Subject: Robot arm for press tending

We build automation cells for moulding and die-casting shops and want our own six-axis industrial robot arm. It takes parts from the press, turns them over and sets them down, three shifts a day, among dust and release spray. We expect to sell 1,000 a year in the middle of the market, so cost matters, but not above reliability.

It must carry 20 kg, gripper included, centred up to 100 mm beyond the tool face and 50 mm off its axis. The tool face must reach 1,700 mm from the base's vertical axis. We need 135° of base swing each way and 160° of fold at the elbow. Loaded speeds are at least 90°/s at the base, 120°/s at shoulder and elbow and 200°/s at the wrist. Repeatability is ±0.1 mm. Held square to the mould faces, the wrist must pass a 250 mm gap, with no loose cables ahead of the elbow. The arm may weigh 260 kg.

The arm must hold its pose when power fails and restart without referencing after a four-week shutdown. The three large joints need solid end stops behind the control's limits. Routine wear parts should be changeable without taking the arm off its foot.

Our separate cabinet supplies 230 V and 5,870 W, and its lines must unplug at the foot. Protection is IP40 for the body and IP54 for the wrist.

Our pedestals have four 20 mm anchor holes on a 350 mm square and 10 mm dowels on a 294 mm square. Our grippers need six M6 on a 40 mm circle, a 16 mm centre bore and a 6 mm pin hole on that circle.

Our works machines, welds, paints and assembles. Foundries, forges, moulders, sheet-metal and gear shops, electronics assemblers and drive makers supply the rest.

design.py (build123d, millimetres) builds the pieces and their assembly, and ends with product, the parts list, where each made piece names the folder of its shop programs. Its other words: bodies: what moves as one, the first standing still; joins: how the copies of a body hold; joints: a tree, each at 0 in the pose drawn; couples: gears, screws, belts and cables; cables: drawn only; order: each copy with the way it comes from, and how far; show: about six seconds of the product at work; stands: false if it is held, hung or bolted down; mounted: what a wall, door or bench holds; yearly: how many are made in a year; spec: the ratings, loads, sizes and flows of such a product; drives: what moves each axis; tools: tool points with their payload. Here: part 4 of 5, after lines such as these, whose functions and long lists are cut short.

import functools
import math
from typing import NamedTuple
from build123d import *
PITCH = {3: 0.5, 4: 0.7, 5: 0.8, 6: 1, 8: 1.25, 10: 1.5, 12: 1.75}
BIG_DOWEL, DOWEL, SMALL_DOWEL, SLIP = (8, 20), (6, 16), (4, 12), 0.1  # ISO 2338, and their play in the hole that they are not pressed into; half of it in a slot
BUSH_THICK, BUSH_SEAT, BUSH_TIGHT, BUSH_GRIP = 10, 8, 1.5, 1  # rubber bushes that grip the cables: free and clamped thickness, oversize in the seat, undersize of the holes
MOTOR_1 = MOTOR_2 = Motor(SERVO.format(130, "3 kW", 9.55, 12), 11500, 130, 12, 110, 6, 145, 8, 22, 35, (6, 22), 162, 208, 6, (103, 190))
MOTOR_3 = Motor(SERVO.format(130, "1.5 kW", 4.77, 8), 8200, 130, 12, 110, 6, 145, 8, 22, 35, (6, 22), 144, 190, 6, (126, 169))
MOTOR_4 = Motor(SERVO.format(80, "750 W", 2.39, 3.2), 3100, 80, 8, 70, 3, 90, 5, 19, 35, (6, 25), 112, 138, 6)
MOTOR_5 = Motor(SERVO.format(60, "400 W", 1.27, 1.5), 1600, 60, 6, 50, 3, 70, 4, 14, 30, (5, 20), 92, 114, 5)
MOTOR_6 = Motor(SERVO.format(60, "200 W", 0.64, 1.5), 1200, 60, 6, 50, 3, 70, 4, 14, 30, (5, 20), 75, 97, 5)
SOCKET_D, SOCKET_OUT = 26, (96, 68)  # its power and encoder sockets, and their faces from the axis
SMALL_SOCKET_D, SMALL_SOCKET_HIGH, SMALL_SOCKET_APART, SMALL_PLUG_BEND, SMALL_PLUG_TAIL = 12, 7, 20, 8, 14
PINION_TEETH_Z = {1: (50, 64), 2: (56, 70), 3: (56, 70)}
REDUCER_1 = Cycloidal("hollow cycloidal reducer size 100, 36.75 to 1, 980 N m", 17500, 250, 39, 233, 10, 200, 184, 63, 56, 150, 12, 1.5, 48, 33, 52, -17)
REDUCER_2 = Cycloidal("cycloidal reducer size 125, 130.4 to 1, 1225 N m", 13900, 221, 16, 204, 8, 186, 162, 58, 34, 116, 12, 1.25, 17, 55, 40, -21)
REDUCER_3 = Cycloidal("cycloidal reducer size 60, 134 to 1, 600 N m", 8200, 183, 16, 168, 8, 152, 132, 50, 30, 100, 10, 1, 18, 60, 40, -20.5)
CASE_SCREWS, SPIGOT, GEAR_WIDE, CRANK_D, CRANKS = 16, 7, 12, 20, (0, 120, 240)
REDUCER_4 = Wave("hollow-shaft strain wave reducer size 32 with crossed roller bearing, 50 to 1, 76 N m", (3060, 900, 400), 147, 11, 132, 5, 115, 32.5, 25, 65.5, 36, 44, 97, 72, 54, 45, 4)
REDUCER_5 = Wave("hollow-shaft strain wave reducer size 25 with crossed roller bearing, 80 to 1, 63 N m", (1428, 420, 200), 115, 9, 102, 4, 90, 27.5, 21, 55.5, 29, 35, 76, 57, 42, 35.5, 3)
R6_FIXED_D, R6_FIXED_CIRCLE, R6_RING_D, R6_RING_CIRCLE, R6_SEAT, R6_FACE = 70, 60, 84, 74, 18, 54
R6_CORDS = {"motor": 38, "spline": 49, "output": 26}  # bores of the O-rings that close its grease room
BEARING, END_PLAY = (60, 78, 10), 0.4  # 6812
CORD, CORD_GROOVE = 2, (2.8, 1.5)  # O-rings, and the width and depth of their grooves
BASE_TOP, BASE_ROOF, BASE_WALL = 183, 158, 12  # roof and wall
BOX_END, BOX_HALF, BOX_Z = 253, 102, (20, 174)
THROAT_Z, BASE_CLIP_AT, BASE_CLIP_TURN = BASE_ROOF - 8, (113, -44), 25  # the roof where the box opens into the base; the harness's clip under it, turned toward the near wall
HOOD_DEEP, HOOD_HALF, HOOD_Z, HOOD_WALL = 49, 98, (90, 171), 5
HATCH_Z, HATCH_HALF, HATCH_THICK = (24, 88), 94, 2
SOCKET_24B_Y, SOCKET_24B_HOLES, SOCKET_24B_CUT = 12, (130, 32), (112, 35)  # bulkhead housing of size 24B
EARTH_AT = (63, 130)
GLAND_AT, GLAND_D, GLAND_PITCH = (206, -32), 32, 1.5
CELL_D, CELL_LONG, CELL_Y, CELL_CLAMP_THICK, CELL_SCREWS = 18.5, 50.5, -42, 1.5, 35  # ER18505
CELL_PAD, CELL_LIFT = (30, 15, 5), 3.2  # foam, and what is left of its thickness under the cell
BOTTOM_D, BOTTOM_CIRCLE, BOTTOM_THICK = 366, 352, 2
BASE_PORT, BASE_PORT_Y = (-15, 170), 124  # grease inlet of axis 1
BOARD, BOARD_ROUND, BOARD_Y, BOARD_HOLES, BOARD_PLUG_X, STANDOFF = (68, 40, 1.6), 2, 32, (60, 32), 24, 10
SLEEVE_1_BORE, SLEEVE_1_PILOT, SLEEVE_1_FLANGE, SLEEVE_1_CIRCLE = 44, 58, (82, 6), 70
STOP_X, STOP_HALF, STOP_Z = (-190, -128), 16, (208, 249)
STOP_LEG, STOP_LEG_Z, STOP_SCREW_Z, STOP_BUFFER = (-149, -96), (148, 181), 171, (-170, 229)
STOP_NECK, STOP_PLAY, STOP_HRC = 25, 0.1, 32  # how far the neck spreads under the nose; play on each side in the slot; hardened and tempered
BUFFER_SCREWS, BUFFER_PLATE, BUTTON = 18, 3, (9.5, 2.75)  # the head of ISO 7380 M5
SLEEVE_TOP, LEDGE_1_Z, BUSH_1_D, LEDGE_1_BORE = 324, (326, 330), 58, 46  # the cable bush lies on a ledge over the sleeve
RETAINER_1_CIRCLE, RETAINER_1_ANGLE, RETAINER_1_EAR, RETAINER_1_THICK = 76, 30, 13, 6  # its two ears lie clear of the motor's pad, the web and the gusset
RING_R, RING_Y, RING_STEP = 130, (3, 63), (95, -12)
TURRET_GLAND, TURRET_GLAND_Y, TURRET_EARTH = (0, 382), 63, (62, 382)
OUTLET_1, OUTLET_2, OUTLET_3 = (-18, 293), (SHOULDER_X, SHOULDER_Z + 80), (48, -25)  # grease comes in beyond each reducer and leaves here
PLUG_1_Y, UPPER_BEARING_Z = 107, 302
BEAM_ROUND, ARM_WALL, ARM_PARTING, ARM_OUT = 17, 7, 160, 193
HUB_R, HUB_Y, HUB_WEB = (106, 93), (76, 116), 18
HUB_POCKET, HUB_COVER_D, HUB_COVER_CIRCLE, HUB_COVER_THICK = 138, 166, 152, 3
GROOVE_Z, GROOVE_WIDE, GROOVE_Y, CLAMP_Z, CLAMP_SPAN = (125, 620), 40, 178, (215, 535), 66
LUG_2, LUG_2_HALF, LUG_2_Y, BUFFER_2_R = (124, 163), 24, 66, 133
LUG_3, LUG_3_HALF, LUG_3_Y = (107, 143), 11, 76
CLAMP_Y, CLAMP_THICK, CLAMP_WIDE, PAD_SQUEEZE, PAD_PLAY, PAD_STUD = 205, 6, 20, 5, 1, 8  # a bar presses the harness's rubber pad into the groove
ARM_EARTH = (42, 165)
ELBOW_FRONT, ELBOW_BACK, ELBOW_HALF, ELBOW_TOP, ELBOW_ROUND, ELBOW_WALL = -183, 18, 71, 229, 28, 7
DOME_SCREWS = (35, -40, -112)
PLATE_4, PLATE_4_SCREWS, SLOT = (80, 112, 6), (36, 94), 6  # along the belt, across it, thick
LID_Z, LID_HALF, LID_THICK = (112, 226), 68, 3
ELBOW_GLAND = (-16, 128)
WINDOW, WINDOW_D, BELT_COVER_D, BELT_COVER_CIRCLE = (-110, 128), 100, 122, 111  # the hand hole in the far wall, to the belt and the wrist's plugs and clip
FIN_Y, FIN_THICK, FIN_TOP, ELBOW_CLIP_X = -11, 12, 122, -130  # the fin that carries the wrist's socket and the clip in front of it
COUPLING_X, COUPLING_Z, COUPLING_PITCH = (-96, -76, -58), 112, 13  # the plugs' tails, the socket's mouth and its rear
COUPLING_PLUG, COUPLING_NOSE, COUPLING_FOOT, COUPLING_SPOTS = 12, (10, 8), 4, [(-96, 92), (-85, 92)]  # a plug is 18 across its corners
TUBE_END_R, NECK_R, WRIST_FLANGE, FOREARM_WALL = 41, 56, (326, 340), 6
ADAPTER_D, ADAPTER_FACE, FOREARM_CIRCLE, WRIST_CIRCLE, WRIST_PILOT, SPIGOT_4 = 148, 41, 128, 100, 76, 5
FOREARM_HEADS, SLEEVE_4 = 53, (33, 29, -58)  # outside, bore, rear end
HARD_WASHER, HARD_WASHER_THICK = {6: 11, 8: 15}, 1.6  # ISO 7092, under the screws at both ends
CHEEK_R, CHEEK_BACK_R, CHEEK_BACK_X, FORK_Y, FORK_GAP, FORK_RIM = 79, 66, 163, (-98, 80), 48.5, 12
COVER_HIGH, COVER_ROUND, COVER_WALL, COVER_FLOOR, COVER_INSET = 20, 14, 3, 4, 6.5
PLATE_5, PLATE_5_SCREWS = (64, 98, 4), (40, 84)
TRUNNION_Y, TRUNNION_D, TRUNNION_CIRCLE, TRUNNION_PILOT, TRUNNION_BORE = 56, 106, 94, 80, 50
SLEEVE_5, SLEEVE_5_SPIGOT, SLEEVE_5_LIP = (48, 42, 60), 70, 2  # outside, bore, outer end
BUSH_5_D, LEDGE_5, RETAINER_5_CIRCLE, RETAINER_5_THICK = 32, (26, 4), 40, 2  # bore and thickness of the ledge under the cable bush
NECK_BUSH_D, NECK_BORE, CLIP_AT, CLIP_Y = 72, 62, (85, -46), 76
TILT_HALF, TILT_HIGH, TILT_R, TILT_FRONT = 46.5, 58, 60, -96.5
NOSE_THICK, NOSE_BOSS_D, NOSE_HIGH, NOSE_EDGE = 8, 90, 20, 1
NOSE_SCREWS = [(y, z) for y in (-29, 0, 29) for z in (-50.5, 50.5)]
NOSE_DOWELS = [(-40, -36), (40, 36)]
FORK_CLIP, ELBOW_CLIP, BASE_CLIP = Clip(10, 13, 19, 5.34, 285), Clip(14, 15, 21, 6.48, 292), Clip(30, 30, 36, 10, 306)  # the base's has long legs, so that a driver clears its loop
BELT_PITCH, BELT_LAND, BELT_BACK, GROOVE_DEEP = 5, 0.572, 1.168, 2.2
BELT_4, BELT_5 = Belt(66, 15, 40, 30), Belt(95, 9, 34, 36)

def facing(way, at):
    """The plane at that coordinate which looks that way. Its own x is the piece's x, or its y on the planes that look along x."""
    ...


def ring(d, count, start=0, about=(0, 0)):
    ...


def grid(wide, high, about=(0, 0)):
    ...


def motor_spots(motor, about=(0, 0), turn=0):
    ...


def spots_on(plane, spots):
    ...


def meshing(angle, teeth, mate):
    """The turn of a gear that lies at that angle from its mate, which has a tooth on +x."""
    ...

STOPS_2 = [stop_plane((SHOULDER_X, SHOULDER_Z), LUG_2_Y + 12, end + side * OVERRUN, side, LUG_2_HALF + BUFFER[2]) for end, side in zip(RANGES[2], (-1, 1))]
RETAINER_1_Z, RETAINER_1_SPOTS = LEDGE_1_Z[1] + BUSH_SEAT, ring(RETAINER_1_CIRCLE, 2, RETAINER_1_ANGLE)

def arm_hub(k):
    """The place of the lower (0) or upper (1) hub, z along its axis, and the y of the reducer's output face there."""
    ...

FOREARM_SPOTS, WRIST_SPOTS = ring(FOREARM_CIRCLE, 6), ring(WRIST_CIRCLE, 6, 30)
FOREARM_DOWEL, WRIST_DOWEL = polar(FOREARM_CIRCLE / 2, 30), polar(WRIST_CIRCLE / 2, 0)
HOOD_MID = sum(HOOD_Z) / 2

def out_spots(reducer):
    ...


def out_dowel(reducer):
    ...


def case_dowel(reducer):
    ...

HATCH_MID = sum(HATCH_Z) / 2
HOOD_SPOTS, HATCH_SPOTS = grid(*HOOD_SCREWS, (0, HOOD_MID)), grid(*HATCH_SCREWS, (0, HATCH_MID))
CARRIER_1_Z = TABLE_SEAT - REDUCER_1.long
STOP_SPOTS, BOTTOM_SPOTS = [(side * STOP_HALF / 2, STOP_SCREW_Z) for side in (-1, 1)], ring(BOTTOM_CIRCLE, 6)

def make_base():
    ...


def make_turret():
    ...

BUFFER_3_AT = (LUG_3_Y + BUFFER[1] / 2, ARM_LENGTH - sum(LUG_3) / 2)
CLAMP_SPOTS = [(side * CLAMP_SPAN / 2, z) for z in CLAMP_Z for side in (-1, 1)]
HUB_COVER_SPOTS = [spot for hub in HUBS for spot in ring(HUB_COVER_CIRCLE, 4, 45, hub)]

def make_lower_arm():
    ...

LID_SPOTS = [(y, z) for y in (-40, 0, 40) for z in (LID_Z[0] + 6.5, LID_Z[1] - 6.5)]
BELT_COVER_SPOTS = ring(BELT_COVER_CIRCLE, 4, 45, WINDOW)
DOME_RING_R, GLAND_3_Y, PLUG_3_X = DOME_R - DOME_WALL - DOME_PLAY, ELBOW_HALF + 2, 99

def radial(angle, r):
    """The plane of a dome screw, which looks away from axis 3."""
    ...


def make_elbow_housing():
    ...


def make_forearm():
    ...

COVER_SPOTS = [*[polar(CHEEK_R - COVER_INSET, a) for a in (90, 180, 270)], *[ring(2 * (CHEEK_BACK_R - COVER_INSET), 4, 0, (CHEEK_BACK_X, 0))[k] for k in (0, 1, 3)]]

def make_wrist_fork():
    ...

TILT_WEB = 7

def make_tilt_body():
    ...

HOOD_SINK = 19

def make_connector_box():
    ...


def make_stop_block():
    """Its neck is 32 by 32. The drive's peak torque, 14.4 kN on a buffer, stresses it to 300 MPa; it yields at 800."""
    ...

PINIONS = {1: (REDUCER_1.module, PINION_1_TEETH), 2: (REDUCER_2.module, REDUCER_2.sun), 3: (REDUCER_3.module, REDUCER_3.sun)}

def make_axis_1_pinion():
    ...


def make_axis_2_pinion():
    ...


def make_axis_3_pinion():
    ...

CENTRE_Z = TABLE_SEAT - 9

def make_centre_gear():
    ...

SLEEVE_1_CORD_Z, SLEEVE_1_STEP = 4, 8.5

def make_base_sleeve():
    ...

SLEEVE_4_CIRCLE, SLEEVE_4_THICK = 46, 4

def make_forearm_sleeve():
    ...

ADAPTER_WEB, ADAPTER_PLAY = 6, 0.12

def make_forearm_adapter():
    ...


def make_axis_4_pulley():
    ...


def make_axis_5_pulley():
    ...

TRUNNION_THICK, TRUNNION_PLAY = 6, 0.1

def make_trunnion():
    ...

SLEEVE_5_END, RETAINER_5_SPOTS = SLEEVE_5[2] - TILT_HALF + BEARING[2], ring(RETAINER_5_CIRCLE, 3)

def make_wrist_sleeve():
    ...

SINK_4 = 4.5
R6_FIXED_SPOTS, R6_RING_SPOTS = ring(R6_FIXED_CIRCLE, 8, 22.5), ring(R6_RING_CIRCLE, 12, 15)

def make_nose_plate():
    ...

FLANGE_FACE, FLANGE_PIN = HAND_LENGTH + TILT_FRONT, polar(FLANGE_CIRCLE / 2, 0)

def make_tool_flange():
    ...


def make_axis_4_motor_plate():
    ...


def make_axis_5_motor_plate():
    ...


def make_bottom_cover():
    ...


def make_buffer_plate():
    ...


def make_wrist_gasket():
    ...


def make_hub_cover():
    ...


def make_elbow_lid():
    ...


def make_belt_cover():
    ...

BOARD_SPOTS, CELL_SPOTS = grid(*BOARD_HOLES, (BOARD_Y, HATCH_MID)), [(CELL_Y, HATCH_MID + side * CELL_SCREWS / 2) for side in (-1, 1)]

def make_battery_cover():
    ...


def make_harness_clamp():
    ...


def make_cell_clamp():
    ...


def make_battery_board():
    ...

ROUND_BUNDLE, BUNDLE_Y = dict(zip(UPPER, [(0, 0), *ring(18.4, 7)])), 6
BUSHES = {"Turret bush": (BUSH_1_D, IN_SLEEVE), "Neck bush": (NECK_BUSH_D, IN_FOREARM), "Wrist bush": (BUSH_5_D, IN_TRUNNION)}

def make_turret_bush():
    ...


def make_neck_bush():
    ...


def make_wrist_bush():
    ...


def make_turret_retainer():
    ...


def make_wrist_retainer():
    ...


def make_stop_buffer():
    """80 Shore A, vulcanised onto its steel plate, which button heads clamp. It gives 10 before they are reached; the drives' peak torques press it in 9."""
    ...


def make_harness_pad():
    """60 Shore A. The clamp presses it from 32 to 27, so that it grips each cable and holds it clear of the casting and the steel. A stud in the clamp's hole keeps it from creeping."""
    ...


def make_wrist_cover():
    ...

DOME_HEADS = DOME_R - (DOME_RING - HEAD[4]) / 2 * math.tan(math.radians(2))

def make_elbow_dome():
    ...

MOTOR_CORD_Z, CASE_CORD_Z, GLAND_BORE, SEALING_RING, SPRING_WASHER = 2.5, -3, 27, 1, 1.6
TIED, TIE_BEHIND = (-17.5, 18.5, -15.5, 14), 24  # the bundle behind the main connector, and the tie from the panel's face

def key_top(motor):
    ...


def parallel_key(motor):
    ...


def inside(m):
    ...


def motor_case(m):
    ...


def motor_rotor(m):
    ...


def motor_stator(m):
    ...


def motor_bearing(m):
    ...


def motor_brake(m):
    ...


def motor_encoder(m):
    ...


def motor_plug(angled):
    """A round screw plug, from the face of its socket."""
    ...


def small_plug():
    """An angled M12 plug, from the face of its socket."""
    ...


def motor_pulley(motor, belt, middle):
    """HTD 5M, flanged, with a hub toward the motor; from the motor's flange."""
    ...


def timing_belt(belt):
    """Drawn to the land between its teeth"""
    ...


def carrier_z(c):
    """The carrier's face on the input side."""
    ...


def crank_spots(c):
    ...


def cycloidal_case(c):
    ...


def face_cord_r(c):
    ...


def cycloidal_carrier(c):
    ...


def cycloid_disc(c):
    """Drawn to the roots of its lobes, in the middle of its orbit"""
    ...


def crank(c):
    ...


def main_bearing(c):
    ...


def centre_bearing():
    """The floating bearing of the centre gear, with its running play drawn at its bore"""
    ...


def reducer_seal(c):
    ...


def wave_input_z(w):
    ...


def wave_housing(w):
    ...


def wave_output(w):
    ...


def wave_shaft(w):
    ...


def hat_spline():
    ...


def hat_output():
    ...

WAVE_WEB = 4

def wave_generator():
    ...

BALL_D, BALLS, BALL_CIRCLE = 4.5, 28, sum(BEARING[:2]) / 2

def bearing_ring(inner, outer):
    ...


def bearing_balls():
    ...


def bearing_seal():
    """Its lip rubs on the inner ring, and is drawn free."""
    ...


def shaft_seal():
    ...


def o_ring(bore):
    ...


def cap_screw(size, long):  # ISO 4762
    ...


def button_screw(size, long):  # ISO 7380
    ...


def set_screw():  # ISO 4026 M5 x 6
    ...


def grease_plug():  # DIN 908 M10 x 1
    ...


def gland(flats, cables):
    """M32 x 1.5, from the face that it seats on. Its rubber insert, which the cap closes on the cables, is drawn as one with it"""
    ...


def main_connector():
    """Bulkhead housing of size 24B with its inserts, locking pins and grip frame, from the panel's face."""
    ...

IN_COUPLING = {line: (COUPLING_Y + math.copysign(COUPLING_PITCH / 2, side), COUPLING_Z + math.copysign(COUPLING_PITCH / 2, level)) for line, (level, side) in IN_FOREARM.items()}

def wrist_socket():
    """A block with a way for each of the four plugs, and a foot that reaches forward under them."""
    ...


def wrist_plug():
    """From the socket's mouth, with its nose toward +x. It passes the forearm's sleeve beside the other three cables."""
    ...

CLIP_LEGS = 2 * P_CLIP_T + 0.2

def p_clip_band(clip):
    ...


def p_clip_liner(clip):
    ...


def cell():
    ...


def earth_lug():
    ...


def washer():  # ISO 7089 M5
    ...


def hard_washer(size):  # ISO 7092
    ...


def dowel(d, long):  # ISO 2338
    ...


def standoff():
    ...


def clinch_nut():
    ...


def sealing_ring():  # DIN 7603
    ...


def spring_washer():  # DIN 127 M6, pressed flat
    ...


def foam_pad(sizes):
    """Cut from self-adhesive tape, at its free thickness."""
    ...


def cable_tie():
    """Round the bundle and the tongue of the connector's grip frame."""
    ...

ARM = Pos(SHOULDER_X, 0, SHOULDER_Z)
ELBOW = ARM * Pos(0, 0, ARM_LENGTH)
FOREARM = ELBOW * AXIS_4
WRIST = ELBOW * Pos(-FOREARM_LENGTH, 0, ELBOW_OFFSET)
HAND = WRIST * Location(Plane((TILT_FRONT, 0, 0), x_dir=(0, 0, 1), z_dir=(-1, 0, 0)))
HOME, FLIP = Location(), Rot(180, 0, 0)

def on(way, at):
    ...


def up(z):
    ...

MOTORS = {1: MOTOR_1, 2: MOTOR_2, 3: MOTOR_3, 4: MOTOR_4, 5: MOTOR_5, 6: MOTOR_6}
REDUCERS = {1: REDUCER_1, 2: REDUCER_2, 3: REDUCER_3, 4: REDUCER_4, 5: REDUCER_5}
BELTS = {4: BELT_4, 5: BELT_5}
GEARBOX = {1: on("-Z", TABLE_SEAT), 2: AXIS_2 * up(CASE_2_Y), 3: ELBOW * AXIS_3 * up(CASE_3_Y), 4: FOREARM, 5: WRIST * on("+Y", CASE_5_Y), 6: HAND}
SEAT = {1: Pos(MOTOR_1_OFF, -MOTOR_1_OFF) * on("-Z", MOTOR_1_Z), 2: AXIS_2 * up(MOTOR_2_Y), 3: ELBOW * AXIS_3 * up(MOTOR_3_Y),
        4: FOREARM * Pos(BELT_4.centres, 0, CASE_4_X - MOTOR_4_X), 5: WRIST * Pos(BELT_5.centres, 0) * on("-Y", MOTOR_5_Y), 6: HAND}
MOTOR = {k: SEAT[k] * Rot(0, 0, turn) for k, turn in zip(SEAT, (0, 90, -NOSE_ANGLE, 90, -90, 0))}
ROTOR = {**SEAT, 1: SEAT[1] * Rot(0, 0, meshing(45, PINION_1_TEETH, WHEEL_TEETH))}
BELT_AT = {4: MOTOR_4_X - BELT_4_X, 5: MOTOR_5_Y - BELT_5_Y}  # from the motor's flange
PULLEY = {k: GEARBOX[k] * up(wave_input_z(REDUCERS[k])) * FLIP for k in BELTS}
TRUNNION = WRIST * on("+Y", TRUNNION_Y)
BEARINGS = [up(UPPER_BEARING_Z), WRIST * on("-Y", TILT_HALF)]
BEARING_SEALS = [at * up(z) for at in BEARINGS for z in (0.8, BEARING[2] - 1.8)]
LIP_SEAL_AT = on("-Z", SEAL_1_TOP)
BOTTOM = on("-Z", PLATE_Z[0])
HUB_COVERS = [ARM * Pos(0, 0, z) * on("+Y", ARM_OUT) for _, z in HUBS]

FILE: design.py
HATCH, CONNECTOR = on("+X", BOX_END), on("+X", BOX_END + HOOD_DEEP) * Pos(SOCKET_24B_Y, HOOD_MID)
CELL = on("+X", BOX_END - CELL_LIFT - CELL_D / 2) * Pos(CELL_Y, HATCH_MID) * Rot(0, 90, 0)
CELL_CLAMP_AT = HATCH * Pos(CELL_Y, HATCH_MID) * Rot(0, 0, 90) * FLIP
BOARD_AT = HATCH * Pos(BOARD_Y, HATCH_MID, HATCH_THICK - STANDOFF) * FLIP
COVERS = [WRIST * on("-Y", FORK_Y[0]), WRIST * on("+Y", FORK_Y[1])]
CLAMPS = [ARM * Pos(0, 0, z) * on("+Y", CLAMP_Y) for z in CLAMP_Z]
HARNESS_PADS = [ARM * Pos(0, GROOVE_Y, z - CLAMP_WIDE / 2) for z in CLAMP_Z]
IN_SEAT = up((BUSH_SEAT - BUSH_THICK) / 2)  # a bush lies as far in its ledge as in what presses it
WRIST_RETAINER = WRIST * on("+Y", SLEEVE_5[2])
WRIST_PLUGS = [ELBOW * Pos(COUPLING_X[1], y, z) * (HOME if z > COUPLING_Z else FLIP) for y, z in IN_COUPLING.values()]
BUFFERS = [*[Pos(STOP_BUFFER[0], 0, STOP_BUFFER[1]) * on(way, side * (STOP_HALF - STOP_PLAY)) for way, side in (("-Y", -1), ("+Y", 1))],
           *[plane.location * Pos(BUFFER_2_R, 0) for plane in STOPS_2],
           *[ARM * Pos(0, *BUFFER_3_AT) * on(way, side * LUG_3_HALF) * Rot(0, 0, 90) for way, side in (("-X", -1), ("+X", 1))]]
GREASE_PORTS = [*spots_on(facing("+Y", BASE_PORT_Y - 1.5), [BASE_PORT]), *spots_on(facing("+Y", PLUG_1_Y - 1.5), [OUTLET_1]), *spots_on(facing("-Y", RING_STEP[1] + 1.5), [OUTLET_2]),
                *[ARM * arm_hub(k)[0] * up(arm_hub(k)[1] + HUB_WEB) for k in (0, 1)], ELBOW * spots_on(facing("+X", PLUG_3_X - 1.5), [OUTLET_3])[0]]
HARNESS_GLANDS = [*spots_on(facing("+Y", TURRET_GLAND_Y), [TURRET_GLAND]), ELBOW * spots_on(facing("+Y", GLAND_3_Y), [ELBOW_GLAND])[0] * Rot(0, 0, -4 * 360 / 7)]
EARTHS = [HATCH * Pos(*EARTH_AT) * Rot(0, 0, 180), spots_on(facing("+Y", TURRET_GLAND_Y), [TURRET_EARTH])[0] * Rot(0, 0, 180), ARM * spots_on(facing("+Y", CLAMP_Y), [ARM_EARTH])[0] * Rot(0, 0, 90)]
CLIPS = {FORK_CLIP: WRIST * spots_on(facing("+Y", CLIP_Y), [CLIP_AT])[0] * Rot(0, 0, -90), ELBOW_CLIP: ELBOW * spots_on(facing("+Y", FIN_Y), [(ELBOW_CLIP_X, COUPLING_Z)])[0] * Rot(0, 0, 90),
         BASE_CLIP: spots_on(facing("-Z", THROAT_Z), [BASE_CLIP_AT])[0] * Rot(0, 0, 90 - BASE_CLIP_TURN)}
CLIP_WASHERS = {clip: at * Pos(clip.screw, 0, CLIP_LEGS) for clip, at in CLIPS.items()}
BELT_COVER = ELBOW * spots_on(facing("+Y", GLAND_3_Y), [WINDOW])[0]
CORDS_6 = {"motor": HAND * up(MOTOR_6.pilot_high + CORD_GROOVE[1] - CORD / 2), "spline": HAND * up(R6_SEAT + CORD_GROOVE[1] - CORD / 2), "output": HAND * up(R6_FACE - CORD_GROOVE[1] + CORD / 2)}


def plugs(k):
    """The places of a motor's power and encoder plugs, each looking away from its socket. An angled plug's tail points to its -y."""
    m = MOTORS[k]
    if m.sockets:
        return [MOTOR[k] * Pos(out, 0, -z) * Rot(0, 90, 0) for z, out in zip(m.sockets, SOCKET_OUT)]
    return [MOTOR[k] * Pos(side * SMALL_SOCKET_APART / 2, 0, -m.length - SMALL_SOCKET_HIGH) * FLIP for side in (-1, 1)]


def cranks(k):
    c = REDUCERS[k]
    return [GEARBOX[k] * Pos(*spot) * Rot(0, 0, meshing(0, c.planet, c.sun)) for spot in crank_spots(c)]


def stacked(k, *heights):
    """Places in a cycloidal reducer, from its carrier's input face."""
    return [GEARBOX[k] * up(carrier_z(REDUCERS[k]) + z) for z in heights]


def belt_at(k):
    return SEAT[k] * Pos(-BELTS[k].centres, 0, BELT_AT[k])


def motor_bearings(k):
    i = inside(MOTORS[k])
    return [MOTOR[k] * up(-i.wide), MOTOR[k] * up(i.wall - i.wide)]


def set_screw_at(k):
    return SEAT[k] * Pos(key_top(MOTORS[k]) + 6, 0, BELT_AT[k] - BELTS[k].wide / 2 - 7) * Rot(0, 90, 0)


def heads(frame, z, spots, way=1):
    """Screws whose heads bear at z and look that way along the frame's z."""
    return [frame * Pos(x, y, z) * (HOME if way > 0 else FLIP) for x, y in spots]


def seated(frame, plane, spots):
    return [frame * at for at in spots_on(plane, spots)]


class Screws(NamedTuple):
    """Class 12.9, tightened to torque; those that bear on or go into aluminium only to that of class 8.8 (M8 23 N m, M6 9.5 N m).
    Those that turn with a rotor have thread lock."""
    size: int
    long: int
    body: str
    places: list
    standard: str = "ISO4762"


def motor_screws(k, long, body):
    return Screws(MOTORS[k].screw, long, body, heads(MOTOR[k], -MOTORS[k].flange, motor_spots(MOTORS[k]), -1))


def case_screws(k, long, body):
    c = REDUCERS[k]
    return Screws(c.screw, long, body, heads(GEARBOX[k], c.flange, ring(c.circle, CASE_SCREWS)))


def carrier_screws(k, long, body, web):
    c = REDUCERS[k]
    return Screws(c.out_screw, long, body, heads(GEARBOX[k], c.long + web, out_spots(c)))


def pulley_screws(k, long):
    w = REDUCERS[k]
    return Screws(w.in_screw, long, f"input {k}", heads(PULLEY[k], w.in_screw + 3, ring(w.in_circle, 6)))


WASHERS = {4: heads(SEAT[4], 0, grid(*PLATE_4_SCREWS), -1), 5: heads(SEAT[5], PLATE_5[2], grid(*PLATE_5_SCREWS))}
HARD_WASHERS = {8: heads(FOREARM, FOREARM_HEADS, FOREARM_SPOTS), 6: heads(FOREARM, WRIST_FLANGE[0], WRIST_SPOTS, -1)}  # their seats bear 175 and 150 MPa
SCREWS = {
    "Axis 1 case screw": case_screws(1, 55, "turret"),
    "Axis 1 carrier screw": carrier_screws(1, 40, "base", CARRIER_1_Z - BASE_ROOF),
    "Axis 2 case screw": case_screws(2, 30, "turret"),
    "Axis 2 carrier screw": carrier_screws(2, 35, "lower arm", HUB_WEB),
    "Axis 3 case screw": case_screws(3, 30, "elbow"),
    "Axis 3 carrier screw": carrier_screws(3, 35, "lower arm", HUB_WEB),
    **{f"Motor {k} screw": motor_screws(k, *rest) for k, rest in {1: (25, "turret"), 2: (25, "turret"), 3: (25, "elbow"), 4: (14, "elbow"), 5: (10, "forearm"), 6: (12, "tilt body")}.items()},
    **{f"Pinion {k} screw, thread lock": Screws(6, long, f"rotor {k}", heads(ROTOR[k], PINION_TEETH_Z[k][1], [(0, 0)])) for k, long in {1: 45, 2: 50, 3: 50}.items()},
    "Base sleeve screw": Screws(4, 12, "base", heads(HOME, BASE_ROOF - SLEEVE_1_FLANGE[1], ring(SLEEVE_1_CIRCLE, 4, 45), -1)),
    "Turret retainer screw": Screws(5, 12, "turret", heads(HOME, RETAINER_1_Z + RETAINER_1_THICK, RETAINER_1_SPOTS)),
    "Stop block screw": Screws(8, 65, "base", spots_on(facing("-X", STOP_LEG[0]), STOP_SPOTS)),
    "Connector box screw": Screws(6, 40, "base", heads(HATCH, HOOD_DEEP - HOOD_SINK, HOOD_SPOTS)),
    "Connector screw": Screws(4, 12, "base", heads(CONNECTOR, 4, grid(*SOCKET_24B_HOLES))),
    **{name: Screws(6, 12, body, [at * up(1 + SPRING_WASHER)]) for (name, body), at in zip({"Earth screw": "base", "Turret earth screw": "turret", "Arm earth screw": "lower arm"}.items(), EARTHS)},
    "Base clip screw": Screws(5, 12, "base", [CLIP_WASHERS[BASE_CLIP] * up(1)]),
    "Bottom cover screw": Screws(5, 10, "base", heads(BOTTOM, BOTTOM_THICK, BOTTOM_SPOTS)),
    "Battery cover screw": Screws(4, 10, "base", heads(HATCH, HATCH_THICK, HATCH_SPOTS)),
    "Cell clamp screw": Screws(3, 5, "base", heads(HATCH, HATCH_THICK, CELL_SPOTS)),
    "Board screw": Screws(3, 8, "base", heads(BOARD_AT, BOARD[2], grid(*BOARD_HOLES))),
    **{f"Axis {k} buffer screw": Screws(5, 10, body, [at for buffer in BUFFERS[2 * k - 2:2 * k] for at in heads(buffer, BUFFER_PLATE, ring(BUFFER_SCREWS, 2))], "ISO7380") for k, body in {1: "base", 2: "turret", 3: "lower arm"}.items()},
    "Hub cover screw": Screws(5, 12, "lower arm", seated(ARM, facing("+Y", ARM_OUT + HUB_COVER_THICK), HUB_COVER_SPOTS)),
    "Harness clamp screw": Screws(5, 16, "lower arm", seated(ARM, facing("+Y", CLAMP_Y + CLAMP_THICK), CLAMP_SPOTS)),
    "Dome screw": Screws(4, 10, "elbow", [ELBOW * radial(a, DOME_HEADS).location for a in DOME_SCREWS]),
    "Lid screw": Screws(4, 10, "elbow", seated(ELBOW, facing("+X", ELBOW_BACK + LID_THICK), LID_SPOTS)),
    "Belt cover screw": Screws(4, 12, "elbow", seated(ELBOW, facing("+Y", GLAND_3_Y + LID_THICK), BELT_COVER_SPOTS)),
    "Wrist socket screw": Screws(4, 12, "elbow", seated(ELBOW, facing("+Y", FIN_Y + COUPLING_FOOT), COUPLING_SPOTS)),
    "Elbow clip screw": Screws(5, 12, "elbow", [CLIP_WASHERS[ELBOW_CLIP] * up(1)]),
    "Axis 4 reducer screw": Screws(5, 20, "elbow", heads(FOREARM, REDUCER_4.flange, ring(REDUCER_4.circle, 12, 15))),
    "Axis 4 plate screw": Screws(5, 16, "elbow", [at * up(1) for at in WASHERS[4]]),
    "Axis 4 pulley screw, thread lock": pulley_screws(4, 12),
    "Adapter screw": Screws(5, 12, "forearm", heads(FOREARM, REDUCER_4.out_z + ADAPTER_WEB, ring(REDUCER_4.out_circle, 12))),
    "Forearm sleeve screw": Screws(3, 10, "forearm", heads(FOREARM, ADAPTER_FACE + SLEEVE_4_THICK, ring(SLEEVE_4_CIRCLE, 3))),
    "Forearm screw": Screws(8, 30, "forearm", [at * up(HARD_WASHER_THICK) for at in HARD_WASHERS[8]]),
    "Wrist screw": Screws(6, 30, "forearm", [at * up(HARD_WASHER_THICK) for at in HARD_WASHERS[6]]),
    "Clip screw": Screws(5, 12, "forearm", [CLIP_WASHERS[FORK_CLIP] * up(1)]),
    "Axis 5 reducer screw": Screws(4, 16, "forearm", heads(GEARBOX[5], 0, ring(REDUCER_5.circle, 12, 15), -1)),
    "Axis 5 plate screw": Screws(5, 16, "forearm", [at * up(1) for at in WASHERS[5]]),
    "Axis 5 pulley screw, thread lock": pulley_screws(5, 10),
    "Trunnion screw": Screws(4, 12, "forearm", heads(TRUNNION, TRUNNION_THICK, ring(TRUNNION_CIRCLE, 6))),
    "Wrist cover screw": Screws(4, 12, "forearm", [at for cover in COVERS for at in heads(cover, COVER_FLOOR, COVER_SPOTS)]),
    "Tilt body screw": Screws(4, 12, "tilt body", heads(GEARBOX[5], REDUCER_5.out_z + TILT_WEB, ring(REDUCER_5.out_circle, 12))),
    "Wrist retainer screw": Screws(3, 8, "tilt body", heads(WRIST_RETAINER, RETAINER_5_THICK, RETAINER_5_SPOTS)),
    "Nose plate screw": Screws(4, 12, "tilt body", heads(HAND, NOSE_THICK - SINK_4, [(z, y) for y, z in NOSE_SCREWS])),
    "Axis 6 reducer screw": Screws(4, 20, "tilt body", heads(HAND, SINK_4, R6_FIXED_SPOTS, -1)),
    "Wave generator screw, thread lock": Screws(5, 12, "rotor 6", heads(HAND, MOTOR_6.shaft_long + WAVE_WEB, [(0, 0)])),
    "Flange screw": Screws(4, 16, "flange", heads(HAND, FLANGE_FACE - SINK_4, R6_RING_SPOTS))}


def screws(name):
    s = SCREWS[name]
    return [at * (cap_screw if s.standard == "ISO4762" else button_screw)(s.size, s.long) for at in s.places]


class Dowel(NamedTuple):
    """Pressed into that copy by half of its length; its place lies on the joint, and looks toward its free end."""
    body: str
    pressed_in: str
    at: Location


def dowel_at(frame, z, spot, way=1):
    return heads(frame, z, [spot], way)[0]


# One dowel clocks each joint between the base and the tool, but two the nose plate's; the reducers are ordered with their holes. No anvil reaches the back of the outputs of axes 2 to 5,
# so their dowels are pressed into the links and slip into the reducers, whose bearings take none of that force
CARRIER_ON, CASE_ON = {1: "base", 2: "lower arm", 3: "lower arm"}, {1: "turret", 2: "turret", 3: "elbow"}
DOWELS = {
    "Carrier dowel": (BIG_DOWEL, [Dowel("base", "Axis 1 reducer carrier-1", dowel_at(GEARBOX[1], REDUCER_1.long, out_dowel(REDUCER_1))),
                                  *[Dowel("lower arm", "Lower arm-1", dowel_at(GEARBOX[k], REDUCERS[k].long, out_dowel(REDUCERS[k]), -1)) for k in (2, 3)]]),
    "Case dowel": (DOWEL, [Dowel(CASE_ON[k], f"Axis {k} reducer case-1", dowel_at(GEARBOX[k], 0, case_dowel(REDUCERS[k]), -1)) for k in PINIONS]),
    "Wave dowel": (SMALL_DOWEL, [Dowel("elbow", "Axis 4 reducer housing-1", dowel_at(GEARBOX[4], 0, (REDUCER_4.circle / 2, 0), -1)),
                                 Dowel("forearm", "Forearm adapter-1", dowel_at(GEARBOX[4], REDUCER_4.out_z, out_dowel(REDUCER_4), -1)),
                                 Dowel("forearm", "Axis 5 reducer housing-1", dowel_at(GEARBOX[5], REDUCER_5.flange, (REDUCER_5.circle / 2, 0))),
                                 Dowel("tilt body", "Tilt body-1", dowel_at(GEARBOX[5], REDUCER_5.out_z, out_dowel(REDUCER_5), -1)),
                                 Dowel("tilt body", "Axis 6 reducer circular spline-1", dowel_at(HAND, R6_SEAT, (R6_FIXED_CIRCLE / 2, 0), -1)),
                                 Dowel("flange", "Axis 6 reducer flexspline-1", dowel_at(HAND, R6_FACE, (R6_RING_CIRCLE / 2, 0)))]),
    "Forearm dowel": (DOWEL, [Dowel("forearm", "Forearm adapter-1", dowel_at(FOREARM, ADAPTER_FACE, FOREARM_DOWEL)), Dowel("forearm", "Wrist fork-1", dowel_at(FOREARM, WRIST_FLANGE[1], WRIST_DOWEL, -1))]),
    "Nose dowel": (SMALL_DOWEL, [Dowel("tilt body", "Tilt body-1", dowel_at(HAND, 0, (z, y))) for y, z in NOSE_DOWELS])}


def dowels(name):
    size, pins = DOWELS[name]
    return [pin.at * up(-size[1] / 2) * dowel(*size) for pin in pins]


def radial_cord(d):
    """The bore of the O-ring for a pilot of that diameter."""
    return round(d - 2 * CORD_GROOVE[1])


def face_cord(c):
    return round(2 * face_cord_r(c) - CORD)


def face_cord_at(k):
    return GEARBOX[k] * up(REDUCERS[k].long - CORD_GROOVE[1] + CORD / 2)


if __name__ == "__main__":
    stop_buffer, hub_cover, harness_clamp, wrist_cover = make_stop_buffer(), make_hub_cover(), make_harness_clamp(), make_wrist_cover()
    buffer_plate, wrist_gasket, harness_pad = make_buffer_plate(), make_wrist_gasket(), make_harness_pad()
    assembly = Compound(children=[
        HOME * make_base(),  # Base-1
        BOTTOM * make_bottom_cover(),  # Bottom cover-1
        Pos(BOX_END, 0, 0) * make_connector_box(),  # Connector box-1
        HOME * make_stop_block(),  # Stop block-1
        HATCH * make_battery_cover(),  # Battery cover-1
        CELL_CLAMP_AT * make_cell_clamp(),  # Cell clamp-1
        BOARD_AT * make_battery_board(),  # Battery board-1
        up(BASE_ROOF) * make_base_sleeve(),  # Base sleeve-1
        HOME * make_turret(),  # Turret-1
        up(CENTRE_Z) * make_centre_gear(),  # Centre gear-1
        ROTOR[1] * make_axis_1_pinion(),  # Axis 1 pinion-1
        ROTOR[2] * make_axis_2_pinion(),  # Axis 2 pinion-1
        ROTOR[3] * make_axis_3_pinion(),  # Axis 3 pinion-1
        ARM * make_lower_arm(),  # Lower arm-1
        ELBOW * make_elbow_housing(),  # Elbow housing-1
        ELBOW * make_elbow_dome(),  # Elbow dome-1
        ELBOW * on("+X", ELBOW_BACK) * make_elbow_lid(),  # Elbow lid-1
        SEAT[4] * make_axis_4_motor_plate(),  # Axis 4 motor plate-1
        PULLEY[4] * make_axis_4_pulley(),  # Axis 4 pulley-1
        FOREARM * make_forearm_adapter(),  # Forearm adapter-1
        FOREARM * up(ADAPTER_FACE) * make_forearm_sleeve(),  # Forearm sleeve-1
        FOREARM * make_forearm(),  # Forearm-1
        WRIST * make_wrist_fork(),  # Wrist fork-1
        SEAT[5] * make_axis_5_motor_plate(),  # Axis 5 motor plate-1
        PULLEY[5] * make_axis_5_pulley(),  # Axis 5 pulley-1
        TRUNNION * make_trunnion(),  # Trunnion-1
        WRIST * make_tilt_body(),  # Tilt body-1
        HAND * make_nose_plate(),  # Nose plate-1
        HAND * make_tool_flange(),  # Tool flange-1
        BELT_COVER * make_belt_cover(),  # Belt cover-1
        WRIST * on("+Y", TILT_HALF - BEARING[2]) * make_wrist_sleeve(),  # Wrist sleeve-1
        up(LEDGE_1_Z[1]) * IN_SEAT * make_turret_bush(),  # Turret bush-1
        FOREARM * up(WRIST_FLANGE[1] + SPIGOT_4) * IN_SEAT * make_neck_bush(),  # Neck bush-1
        WRIST * on("-Y", SLEEVE_5[2]) * IN_SEAT * make_wrist_bush(),  # Wrist bush-1
        up(RETAINER_1_Z) * make_turret_retainer(),  # Turret retainer-1
        WRIST_RETAINER * make_wrist_retainer(),  # Wrist retainer-1
        *[at * stop_buffer for at in BUFFERS],  # Stop buffer
        *[at * buffer_plate for at in BUFFERS],  # Buffer plate
        *[at * hub_cover for at in HUB_COVERS],  # Hub cover
        *[at * harness_clamp for at in CLAMPS],  # Harness clamp
        *[at * harness_pad for at in HARNESS_PADS],  # Harness pad
        *[at * wrist_cover for at in COVERS],  # Wrist cover
        *[at * wrist_gasket for at in COVERS],  # Wrist gasket
        *[at * motor_case(MOTOR_1) for at in (MOTOR[1], MOTOR[2])],  # Shoulder motor case
        *[at * motor_stator(MOTOR_1) for at in (MOTOR[1], MOTOR[2])],  # Shoulder motor stator
        *[at * motor_rotor(MOTOR_1) for at in (ROTOR[1], ROTOR[2])],  # Shoulder motor rotor
        *[at * motor_brake(MOTOR_1) for at in (MOTOR[1], MOTOR[2])],  # Shoulder motor brake
        *[at * motor_encoder(MOTOR_1) for at in (MOTOR[1], MOTOR[2])],  # Shoulder motor encoder
        *[at * motor_bearing(MOTOR_1) for at in motor_bearings(1) + motor_bearings(2)],  # Shoulder motor bearing
        MOTOR[3] * motor_case(MOTOR_3),  # Elbow motor case-1
        MOTOR[3] * motor_stator(MOTOR_3),  # Elbow motor stator-1
        ROTOR[3] * motor_rotor(MOTOR_3),  # Elbow motor rotor-1
        MOTOR[3] * motor_brake(MOTOR_3),  # Elbow motor brake-1
        MOTOR[3] * motor_encoder(MOTOR_3),  # Elbow motor encoder-1
        *[at * motor_bearing(MOTOR_3) for at in motor_bearings(3)],  # Elbow motor bearing
        MOTOR[4] * motor_case(MOTOR_4),  # Forearm motor case-1
        MOTOR[4] * motor_stator(MOTOR_4),  # Forearm motor stator-1
        ROTOR[4] * motor_rotor(MOTOR_4),  # Forearm motor rotor-1
        MOTOR[4] * motor_brake(MOTOR_4),  # Forearm motor brake-1
        MOTOR[4] * motor_encoder(MOTOR_4),  # Forearm motor encoder-1
        *[at * motor_bearing(MOTOR_4) for at in motor_bearings(4)],  # Forearm motor bearing
        MOTOR[5] * motor_case(MOTOR_5),  # Wrist motor case-1
        MOTOR[5] * motor_stator(MOTOR_5),  # Wrist motor stator-1
        ROTOR[5] * motor_rotor(MOTOR_5),  # Wrist motor rotor-1
        MOTOR[5] * motor_brake(MOTOR_5),  # Wrist motor brake-1
        MOTOR[5] * motor_encoder(MOTOR_5),  # Wrist motor encoder-1
        *[at * motor_bearing(MOTOR_5) for at in motor_bearings(5)],  # Wrist motor bearing
        MOTOR[6] * motor_case(MOTOR_6),  # Flange motor case-1
        MOTOR[6] * motor_stator(MOTOR_6),  # Flange motor stator-1
        ROTOR[6] * motor_rotor(MOTOR_6),  # Flange motor rotor-1
        MOTOR[6] * motor_brake(MOTOR_6),  # Flange motor brake-1
        MOTOR[6] * motor_encoder(MOTOR_6),  # Flange motor encoder-1
        *[at * motor_bearing(MOTOR_6) for at in motor_bearings(6)],  # Flange motor bearing
        *[at * parallel_key(MOTOR_1) for at in (ROTOR[1], ROTOR[2], ROTOR[3])],  # Pinion key
        ROTOR[4] * parallel_key(MOTOR_4),  # Forearm motor key-1
        *[at * parallel_key(MOTOR_5) for at in (ROTOR[5], ROTOR[6])],  # Wrist motor key
        *[at * motor_plug(True) for at in plugs(1) + plugs(2)],  # Angled plug
        *[at * motor_plug(False) for at in plugs(3)],  # Straight plug
        *[at * small_plug() for at in plugs(4) + plugs(5) + plugs(6)],  # Small plug
        GEARBOX[1] * cycloidal_case(REDUCER_1),  # Axis 1 reducer case-1
        GEARBOX[1] * cycloidal_carrier(REDUCER_1),  # Axis 1 reducer carrier-1
        *[at * crank(REDUCER_1) for at in cranks(1)],  # Axis 1 reducer crank gear
        *[at * cycloid_disc(REDUCER_1) for at in stacked(1, 16, 26.5)],  # Axis 1 reducer disc
        *[at * main_bearing(REDUCER_1) for at in stacked(1, 6, 37)],  # Axis 1 reducer main bearing
        GEARBOX[1] * reducer_seal(REDUCER_1),  # Axis 1 reducer lip seal-1
        GEARBOX[1] * up(CASE_CORD_Z) * o_ring(radial_cord(REDUCER_1.body)),  # Axis 1 case O-ring-1
        face_cord_at(1) * o_ring(face_cord(REDUCER_1)),  # Axis 1 carrier O-ring-1
        GEARBOX[2] * cycloidal_case(REDUCER_2),  # Axis 2 reducer case-1
        GEARBOX[2] * cycloidal_carrier(REDUCER_2),  # Axis 2 reducer carrier-1
        *[at * crank(REDUCER_2) for at in cranks(2)],  # Axis 2 reducer crank gear
        *[at * cycloid_disc(REDUCER_2) for at in stacked(2, 16, 26.5)],  # Axis 2 reducer disc
        *[at * main_bearing(REDUCER_2) for at in stacked(2, 6, 37)],  # Axis 2 reducer main bearing
        GEARBOX[2] * reducer_seal(REDUCER_2),  # Axis 2 reducer lip seal-1
        GEARBOX[2] * up(CASE_CORD_Z) * o_ring(radial_cord(REDUCER_2.body)),  # Axis 2 case O-ring-1
        face_cord_at(2) * o_ring(face_cord(REDUCER_2)),  # Axis 2 carrier O-ring-1

        GEARBOX[3] * cycloidal_case(REDUCER_3),  # Axis 3 reducer case-1
        GEARBOX[3] * cycloidal_carrier(REDUCER_3),  # Axis 3 reducer carrier-1
        *[at * crank(REDUCER_3) for at in cranks(3)],  # Axis 3 reducer crank gear
        *[at * cycloid_disc(REDUCER_3) for at in stacked(3, 16, 26.5)],  # Axis 3 reducer disc
        *[at * main_bearing(REDUCER_3) for at in stacked(3, 6, 37)],  # Axis 3 reducer main bearing
        GEARBOX[3] * reducer_seal(REDUCER_3),  # Axis 3 reducer lip seal-1
        GEARBOX[3] * up(CASE_CORD_Z) * o_ring(radial_cord(REDUCER_3.body)),  # Axis 3 case O-ring-1
        face_cord_at(3) * o_ring(face_cord(REDUCER_3)),  # Axis 3 carrier O-ring-1
        up(CENTRE_Z) * centre_bearing(),  # Axis 1 reducer centre bearing-1
        *[at * o_ring(radial_cord(MOTOR_1.pilot)) for at in [MOTOR[k] * up(MOTOR_CORD_Z) for k in PINIONS]],  # Motor O-ring
        up(BASE_ROOF + SLEEVE_1_CORD_Z) * o_ring(radial_cord(SLEEVE_1_PILOT)),  # Sleeve O-ring-1
        LIP_SEAL_AT * shaft_seal(),  # Sleeve lip seal-1
        *[at * bearing_ring(BALL_CIRCLE + 0.6 * BALL_D, BEARING[1]) for at in BEARINGS],  # Bearing outer ring
        *[at * bearing_ring(BEARING[0], BALL_CIRCLE - 0.6 * BALL_D) for at in BEARINGS],  # Bearing inner ring
        *[at * bearing_balls() for at in BEARINGS],  # Bearing balls
        *[at * bearing_seal() for at in BEARING_SEALS],  # Bearing seal
        GEARBOX[4] * wave_housing(REDUCER_4),  # Axis 4 reducer housing-1
        GEARBOX[4] * wave_output(REDUCER_4),  # Axis 4 reducer output-1
        GEARBOX[4] * wave_shaft(REDUCER_4),  # Axis 4 reducer input shaft-1
        ROTOR[4] * motor_pulley(MOTOR_4, BELT_4, BELT_AT[4]),  # Axis 4 motor pulley-1
        belt_at(4) * timing_belt(BELT_4),  # Axis 4 belt-1
        GEARBOX[5] * wave_housing(REDUCER_5),  # Axis 5 reducer housing-1
        GEARBOX[5] * wave_output(REDUCER_5),  # Axis 5 reducer output-1
        GEARBOX[5] * wave_shaft(REDUCER_5),  # Axis 5 reducer input shaft-1
        ROTOR[5] * motor_pulley(MOTOR_5, BELT_5, BELT_AT[5]),  # Axis 5 motor pulley-1
        belt_at(5) * timing_belt(BELT_5),  # Axis 5 belt-1
        *[at * set_screw() for at in (set_screw_at(4), set_screw_at(5))],  # Pulley set screw, thread lock
        HAND * hat_spline(),  # Axis 6 reducer circular spline-1
        HAND * hat_output(),  # Axis 6 reducer flexspline-1
        HAND * wave_generator(),  # Axis 6 reducer wave generator-1
        CORDS_6["motor"] * o_ring(R6_CORDS["motor"]),  # Axis 6 motor O-ring-1
        CORDS_6["spline"] * o_ring(R6_CORDS["spline"]),  # Axis 6 spline O-ring-1
        CORDS_6["output"] * o_ring(R6_CORDS["output"]),  # Axis 6 output O-ring-1
        *[at * washer() for at in WASHERS[4] + WASHERS[5]],  # Plate washer
        *[at * hard_washer(8) for at in HARD_WASHERS[8]],  # Forearm washer
        *[at * hard_washer(6) for at in HARD_WASHERS[6]],  # Wrist washer
        *dowels("Carrier dowel"),  # Carrier dowel
        *dowels("Case dowel"),  # Case dowel
        *dowels("Wave dowel"),  # Wave dowel
        *dowels("Forearm dowel"),  # Forearm dowel
        *dowels("Nose dowel"),  # Nose dowel
        ELBOW * wrist_socket(),  # Wrist socket-1
        *[at * wrist_plug() for at in WRIST_PLUGS],  # Wrist plug
        CLIPS[FORK_CLIP] * p_clip_band(FORK_CLIP),  # Cable clip band-1
        CLIPS[FORK_CLIP] * p_clip_liner(FORK_CLIP),  # Cable clip liner-1
        CLIPS[ELBOW_CLIP] * p_clip_band(ELBOW_CLIP),  # Elbow clip band-1
        CLIPS[ELBOW_CLIP] * p_clip_liner(ELBOW_CLIP),  # Elbow clip liner-1
        CLIPS[BASE_CLIP] * p_clip_band(BASE_CLIP),  # Base clip band-1
        CLIPS[BASE_CLIP] * p_clip_liner(BASE_CLIP),  # Base clip liner-1
        *[at * washer() for at in CLIP_WASHERS.values()],  # Clip washer
        *[at * up(SEALING_RING) * grease_plug() for at in GREASE_PORTS],  # Grease plug
        *[at * sealing_ring() for at in GREASE_PORTS],  # Sealing ring
        Pos(*GLAND_AT, BOX_Z[1] + 2) * gland(36, {}),  # Spare gland-1
        *[at * gland(40, ROUND_BUNDLE) for at in HARNESS_GLANDS],  # Harness gland
        CONNECTOR * main_connector(),  # Main connector-1
        CONNECTOR * Pos(-SOCKET_24B_Y, 0, -TIE_BEHIND) * cable_tie(),  # Cable tie-1
        CELL * cell(),  # Cell-1
        HATCH * Pos(CELL_Y, HATCH_MID) * FLIP * foam_pad(CELL_PAD),  # Cell pad-1
        *[at * clinch_nut() for at in heads(CELL_CLAMP_AT, CELL_CLAMP_THICK, ring(CELL_SCREWS, 2))],  # Clamp nut
        *[at * earth_lug() for at in EARTHS],  # Earth lug
        *[at * up(1) * spring_washer() for at in EARTHS],  # Earth washer
        *[at * standoff() for at in heads(HATCH, HATCH_THICK, BOARD_SPOTS, -1)],  # Board standoff
        *screws("Axis 1 case screw"),  # Axis 1 case screw
        *screws("Axis 1 carrier screw"),  # Axis 1 carrier screw
        *screws("Axis 2 case screw"),  # Axis 2 case screw
        *screws("Axis 2 carrier screw"),  # Axis 2 carrier screw
        *screws("Axis 3 case screw"),  # Axis 3 case screw
        *screws("Axis 3 carrier screw"),  # Axis 3 carrier screw
        *screws("Motor 1 screw"),  # Motor 1 screw
        *screws("Motor 2 screw"),  # Motor 2 screw
        *screws("Motor 3 screw"),  # Motor 3 screw
        *screws("Motor 4 screw"),  # Motor 4 screw
        *screws("Motor 5 screw"),  # Motor 5 screw
        *screws("Motor 6 screw"),  # Motor 6 screw
        *screws("Pinion 1 screw, thread lock"),  # Pinion 1 screw, thread lock
        *screws("Pinion 2 screw, thread lock"),  # Pinion 2 screw, thread lock
        *screws("Pinion 3 screw, thread lock"),  # Pinion 3 screw, thread lock
        *screws("Base sleeve screw"),  # Base sleeve screw
        *screws("Turret retainer screw"),  # Turret retainer screw
        *screws("Stop block screw"),  # Stop block screw
        *screws("Connector box screw"),  # Connector box screw
        *screws("Connector screw"),  # Connector screw
        *screws("Earth screw"),  # Earth screw
        *screws("Turret earth screw"),  # Turret earth screw
        *screws("Arm earth screw"),  # Arm earth screw
        *screws("Base clip screw"),  # Base clip screw
        *screws("Bottom cover screw"),  # Bottom cover screw
        *screws("Battery cover screw"),  # Battery cover screw
        *screws("Cell clamp screw"),  # Cell clamp screw
        *screws("Board screw"),  # Board screw
        *screws("Axis 1 buffer screw"),  # Axis 1 buffer screw
        *screws("Axis 2 buffer screw"),  # Axis 2 buffer screw
        *screws("Axis 3 buffer screw"),  # Axis 3 buffer screw
        *screws("Hub cover screw"),  # Hub cover screw
        *screws("Harness clamp screw"),  # Harness clamp screw
        *screws("Dome screw"),  # Dome screw
        *screws("Lid screw"),  # Lid screw
        *screws("Belt cover screw"),  # Belt cover screw
        *screws("Wrist socket screw"),  # Wrist socket screw
        *screws("Elbow clip screw"),  # Elbow clip screw
        *screws("Axis 4 reducer screw"),  # Axis 4 reducer screw
        *screws("Axis 4 plate screw"),  # Axis 4 plate screw
        *screws("Axis 4 pulley screw, thread lock"),  # Axis 4 pulley screw, thread lock
        *screws("Adapter screw"),  # Adapter screw
        *screws("Forearm sleeve screw"),  # Forearm sleeve screw
        *screws("Forearm screw"),  # Forearm screw
        *screws("Wrist screw"),  # Wrist screw
        *screws("Clip screw"),  # Clip screw
        *screws("Axis 5 reducer screw"),  # Axis 5 reducer screw
        *screws("Axis 5 plate screw"),  # Axis 5 plate screw
        *screws("Axis 5 pulley screw, thread lock"),  # Axis 5 pulley screw, thread lock
        *screws("Trunnion screw"),  # Trunnion screw
        *screws("Wrist cover screw"),  # Wrist cover screw
        *screws("Tilt body screw"),  # Tilt body screw
        *screws("Wrist retainer screw"),  # Wrist retainer screw
        *screws("Nose plate screw"),  # Nose plate screw
        *screws("Axis 6 reducer screw"),  # Axis 6 reducer screw
        *screws("Wave generator screw, thread lock"),  # Wave generator screw, thread lock
        *screws("Flange screw"),  # Flange screw
    ])


# ================================================================ product
def copies(name, *numbers):
    """Names of copies: those numbers, or all screws of a group, or the first."""
    return [f"{name}-{n}" for n in numbers or range(1, 1 + (len(SCREWS[name].places) if name in SCREWS else 1))]


def firsts(*names):
    return [f"{name}-1" for name in names]


def point(at):
    return [round(v, 3) for v in at.position]


def heading(at, way=(0, 0, 1)):
    return [round(v, 5) for v in (at * Pos(way)).position - at.position]


def thread(male, d, start, end, pitch=0):
    return {"male": male, "d": d, "pitch": pitch or PITCH[d], "from": [round(v, 3) for v in start], "to": [round(v, 3) for v in end]}


def tapped_in(spots, d, z0, z1):
    return [thread(False, d, (x, y, z0), (x, y, z1)) for x, y in spots]


def bought(name, material, finish, grams, **more):
    return {"bought": name, "material": material, "finish": finish, "grams": round(grams, 1), **more}


ORANGE, BLACK, COVER_BLACK = "#ff6200 paint", "#2e2e30 paint", "#2e2e30 plastic"
# The aluminium castings are aged to T6 and the iron ones stress-relieved before they are machined, and the gasket is closed-cell EPDM
MADE = {
    "Base": ("cast iron", BLACK), "Connector box": ("aluminium A356", BLACK), "Stop block": ("alloy steel 42CrMo4", BLACK), "Stop buffer": ("rubber NBR", "black rubber"),
    "Battery cover": ("steel DC01", BLACK), "Cell clamp": ("steel DC01", "zinc steel"), "Battery board": ("FR4", "green plastic"), "Base sleeve": ("steel C45", "blackened steel"),
    "Turret": ("ductile iron", ORANGE), "Centre gear": ("case-hardening steel 16MnCr5", "ground steel"),
    **{f"Axis {k} pinion": ("case-hardening steel 16MnCr5", "ground steel") for k in PINIONS},
    "Lower arm": ("ductile iron", ORANGE), "Hub cover": ("aluminium 5052-H32", ORANGE), "Harness clamp": ("mild steel S235", ORANGE),
    "Elbow housing": ("aluminium A356", ORANGE), "Elbow dome": ("ABS", COVER_BLACK), "Elbow lid": ("aluminium 5052-H32", ORANGE),
    **{f"Axis {k} motor plate": ("mild steel S235", "zinc steel") for k in BELTS}, **{f"Axis {k} pulley": ("aluminium 6061-T6", "anodised aluminium") for k in BELTS},
    "Forearm adapter": ("steel C45", "blackened steel"), "Forearm sleeve": ("acetal (POM)", "white plastic"), "Forearm": ("aluminium A356", ORANGE),
    "Wrist fork": ("aluminium A356", ORANGE), "Wrist cover": ("ABS", COVER_BLACK), "Trunnion": ("steel C45", "blackened steel"), "Tilt body": ("aluminium A356", ORANGE),
    "Nose plate": ("aluminium 6061-T6", ORANGE), "Tool flange": ("alloy steel 42CrMo4", "blackened steel"),
    "Bottom cover": ("steel DC01", BLACK), "Buffer plate": ("mild steel S235", "blackened steel"), "Wrist gasket": ("foam", "black rubber"),
    "Belt cover": ("aluminium 5052-H32", ORANGE), "Wrist sleeve": ("aluminium 6061-T6", "aluminium"), **{name: ("rubber NBR", "black rubber") for name in BUSHES},
    "Harness pad": ("rubber NBR", "black rubber"), "Turret retainer": ("mild steel S235", "zinc steel"), "Wrist retainer": ("steel DC01", "zinc steel")}
MOTOR_NAMES = {1: "Shoulder motor", 2: "Shoulder motor", 3: "Elbow motor", 4: "Forearm motor", 5: "Wrist motor", 6: "Flange motor"}
SOCKET_PITCH, SMALL_SOCKET_PITCH = 1.5, 1


def motor_pieces(k):
    m, name = MOTORS[k], MOTOR_NAMES[k]
    sockets = ([thread(True, SOCKET_D, (out, 0, -z), (out - 10, 0, -z), SOCKET_PITCH) for z, out in zip(m.sockets, SOCKET_OUT)]
               or [thread(True, SMALL_SOCKET_D, (x, 0, -m.length - SMALL_SOCKET_HIGH), (x, 0, -m.length), SMALL_SOCKET_PITCH) for x in (-SMALL_SOCKET_APART / 2, SMALL_SOCKET_APART / 2)])
    return {f"{name} case": bought(m.name, "aluminium", BLACK, 0.22 * m.grams, threads=sockets), f"{name} stator": bought(m.name, "electrical steel and copper", "copper", 0.36 * m.grams),
            f"{name} rotor": bought(m.name, "steel and magnets", "steel", 0.26 * m.grams, threads=tapped_in([(0, 0)], m.end_screw, m.shaft_long, m.shaft_long - 3 * m.end_screw)),
            f"{name} brake": bought(m.name, "steel", "zinc steel", 0.11 * m.grams), f"{name} encoder": bought(m.name, "plastic", "green plastic", 0.01 * m.grams),
            f"{name} bearing": bought(m.name, "bearing steel", "ground steel", 0.02 * m.grams)}


def cycloidal_pieces(k):
    c, name = REDUCERS[k], f"Axis {k} reducer"
    return {f"{name} case": bought(c.name, "steel", ORANGE, 0.33 * c.grams), f"{name} carrier": bought(c.name, "steel", "steel", 0.39 * c.grams, threads=tapped_in(out_spots(c), c.out_screw, c.long, c.long - 19)),
            f"{name} crank gear": bought(c.name, "hardened steel", "ground steel", 125 + 0.074 * (c.module * c.planet) ** 2), f"{name} disc": bought(c.name, "hardened steel", "ground steel", 0.065 * c.grams),
            f"{name} main bearing": bought(c.name, "bearing steel", "ground steel", 0.035 * c.grams), f"{name} lip seal": bought(c.name, "rubber NBR", "black rubber", 15),
            f"Axis {k} case O-ring": {"bought": f"ORING {radial_cord(c.body)}x{CORD}"}, f"Axis {k} carrier O-ring": {"bought": f"ORING {face_cord(c)}x{CORD}"}}


def wave_pieces(k):
    w, m, belt, name, z = REDUCERS[k], MOTORS[k], BELTS[k], f"Axis {k} reducer", BELT_AT[k] - BELTS[k].wide / 2 - 7
    return {f"{name} housing": bought(w.name, "steel", "steel", w.grams[0]),
            f"{name} output": bought(w.name, "steel", "ground steel", w.grams[1], threads=tapped_in(ring(w.out_circle, 12), w.screw, w.out_z, w.out_z - 1.5 * w.screw)),
            f"{name} input shaft": bought(w.name, "steel", "ground steel", w.grams[2], threads=tapped_in(ring(w.in_circle, 6), w.in_screw, wave_input_z(w), wave_input_z(w) + 6)),
            f"Axis {k} motor pulley": bought(f"timing pulley HTD 5M, {belt.driver} teeth, {belt.wide} mm belt, bore {m.shaft}, keyway", "aluminium", "aluminium", 3 * belt.driver,
                                             threads=[thread(False, 5, (key_top(m) + 6, 0, z), (key_top(m), 0, z))]),
            f"Axis {k} belt": bought(f"timing belt HTD 5M, 5 mm pitch, {belt.wide} wide, {belt.teeth * BELT_PITCH} long", "rubber CR with glass cords", "black rubber", belt.teeth * belt.wide / 50)}


def key_piece(m):
    wide, long = m.key
    return bought(f"round-ended key {wide} x {wide} x {long} to DIN 6885", "steel C45", "steel", wide * wide * long * 0.0074)
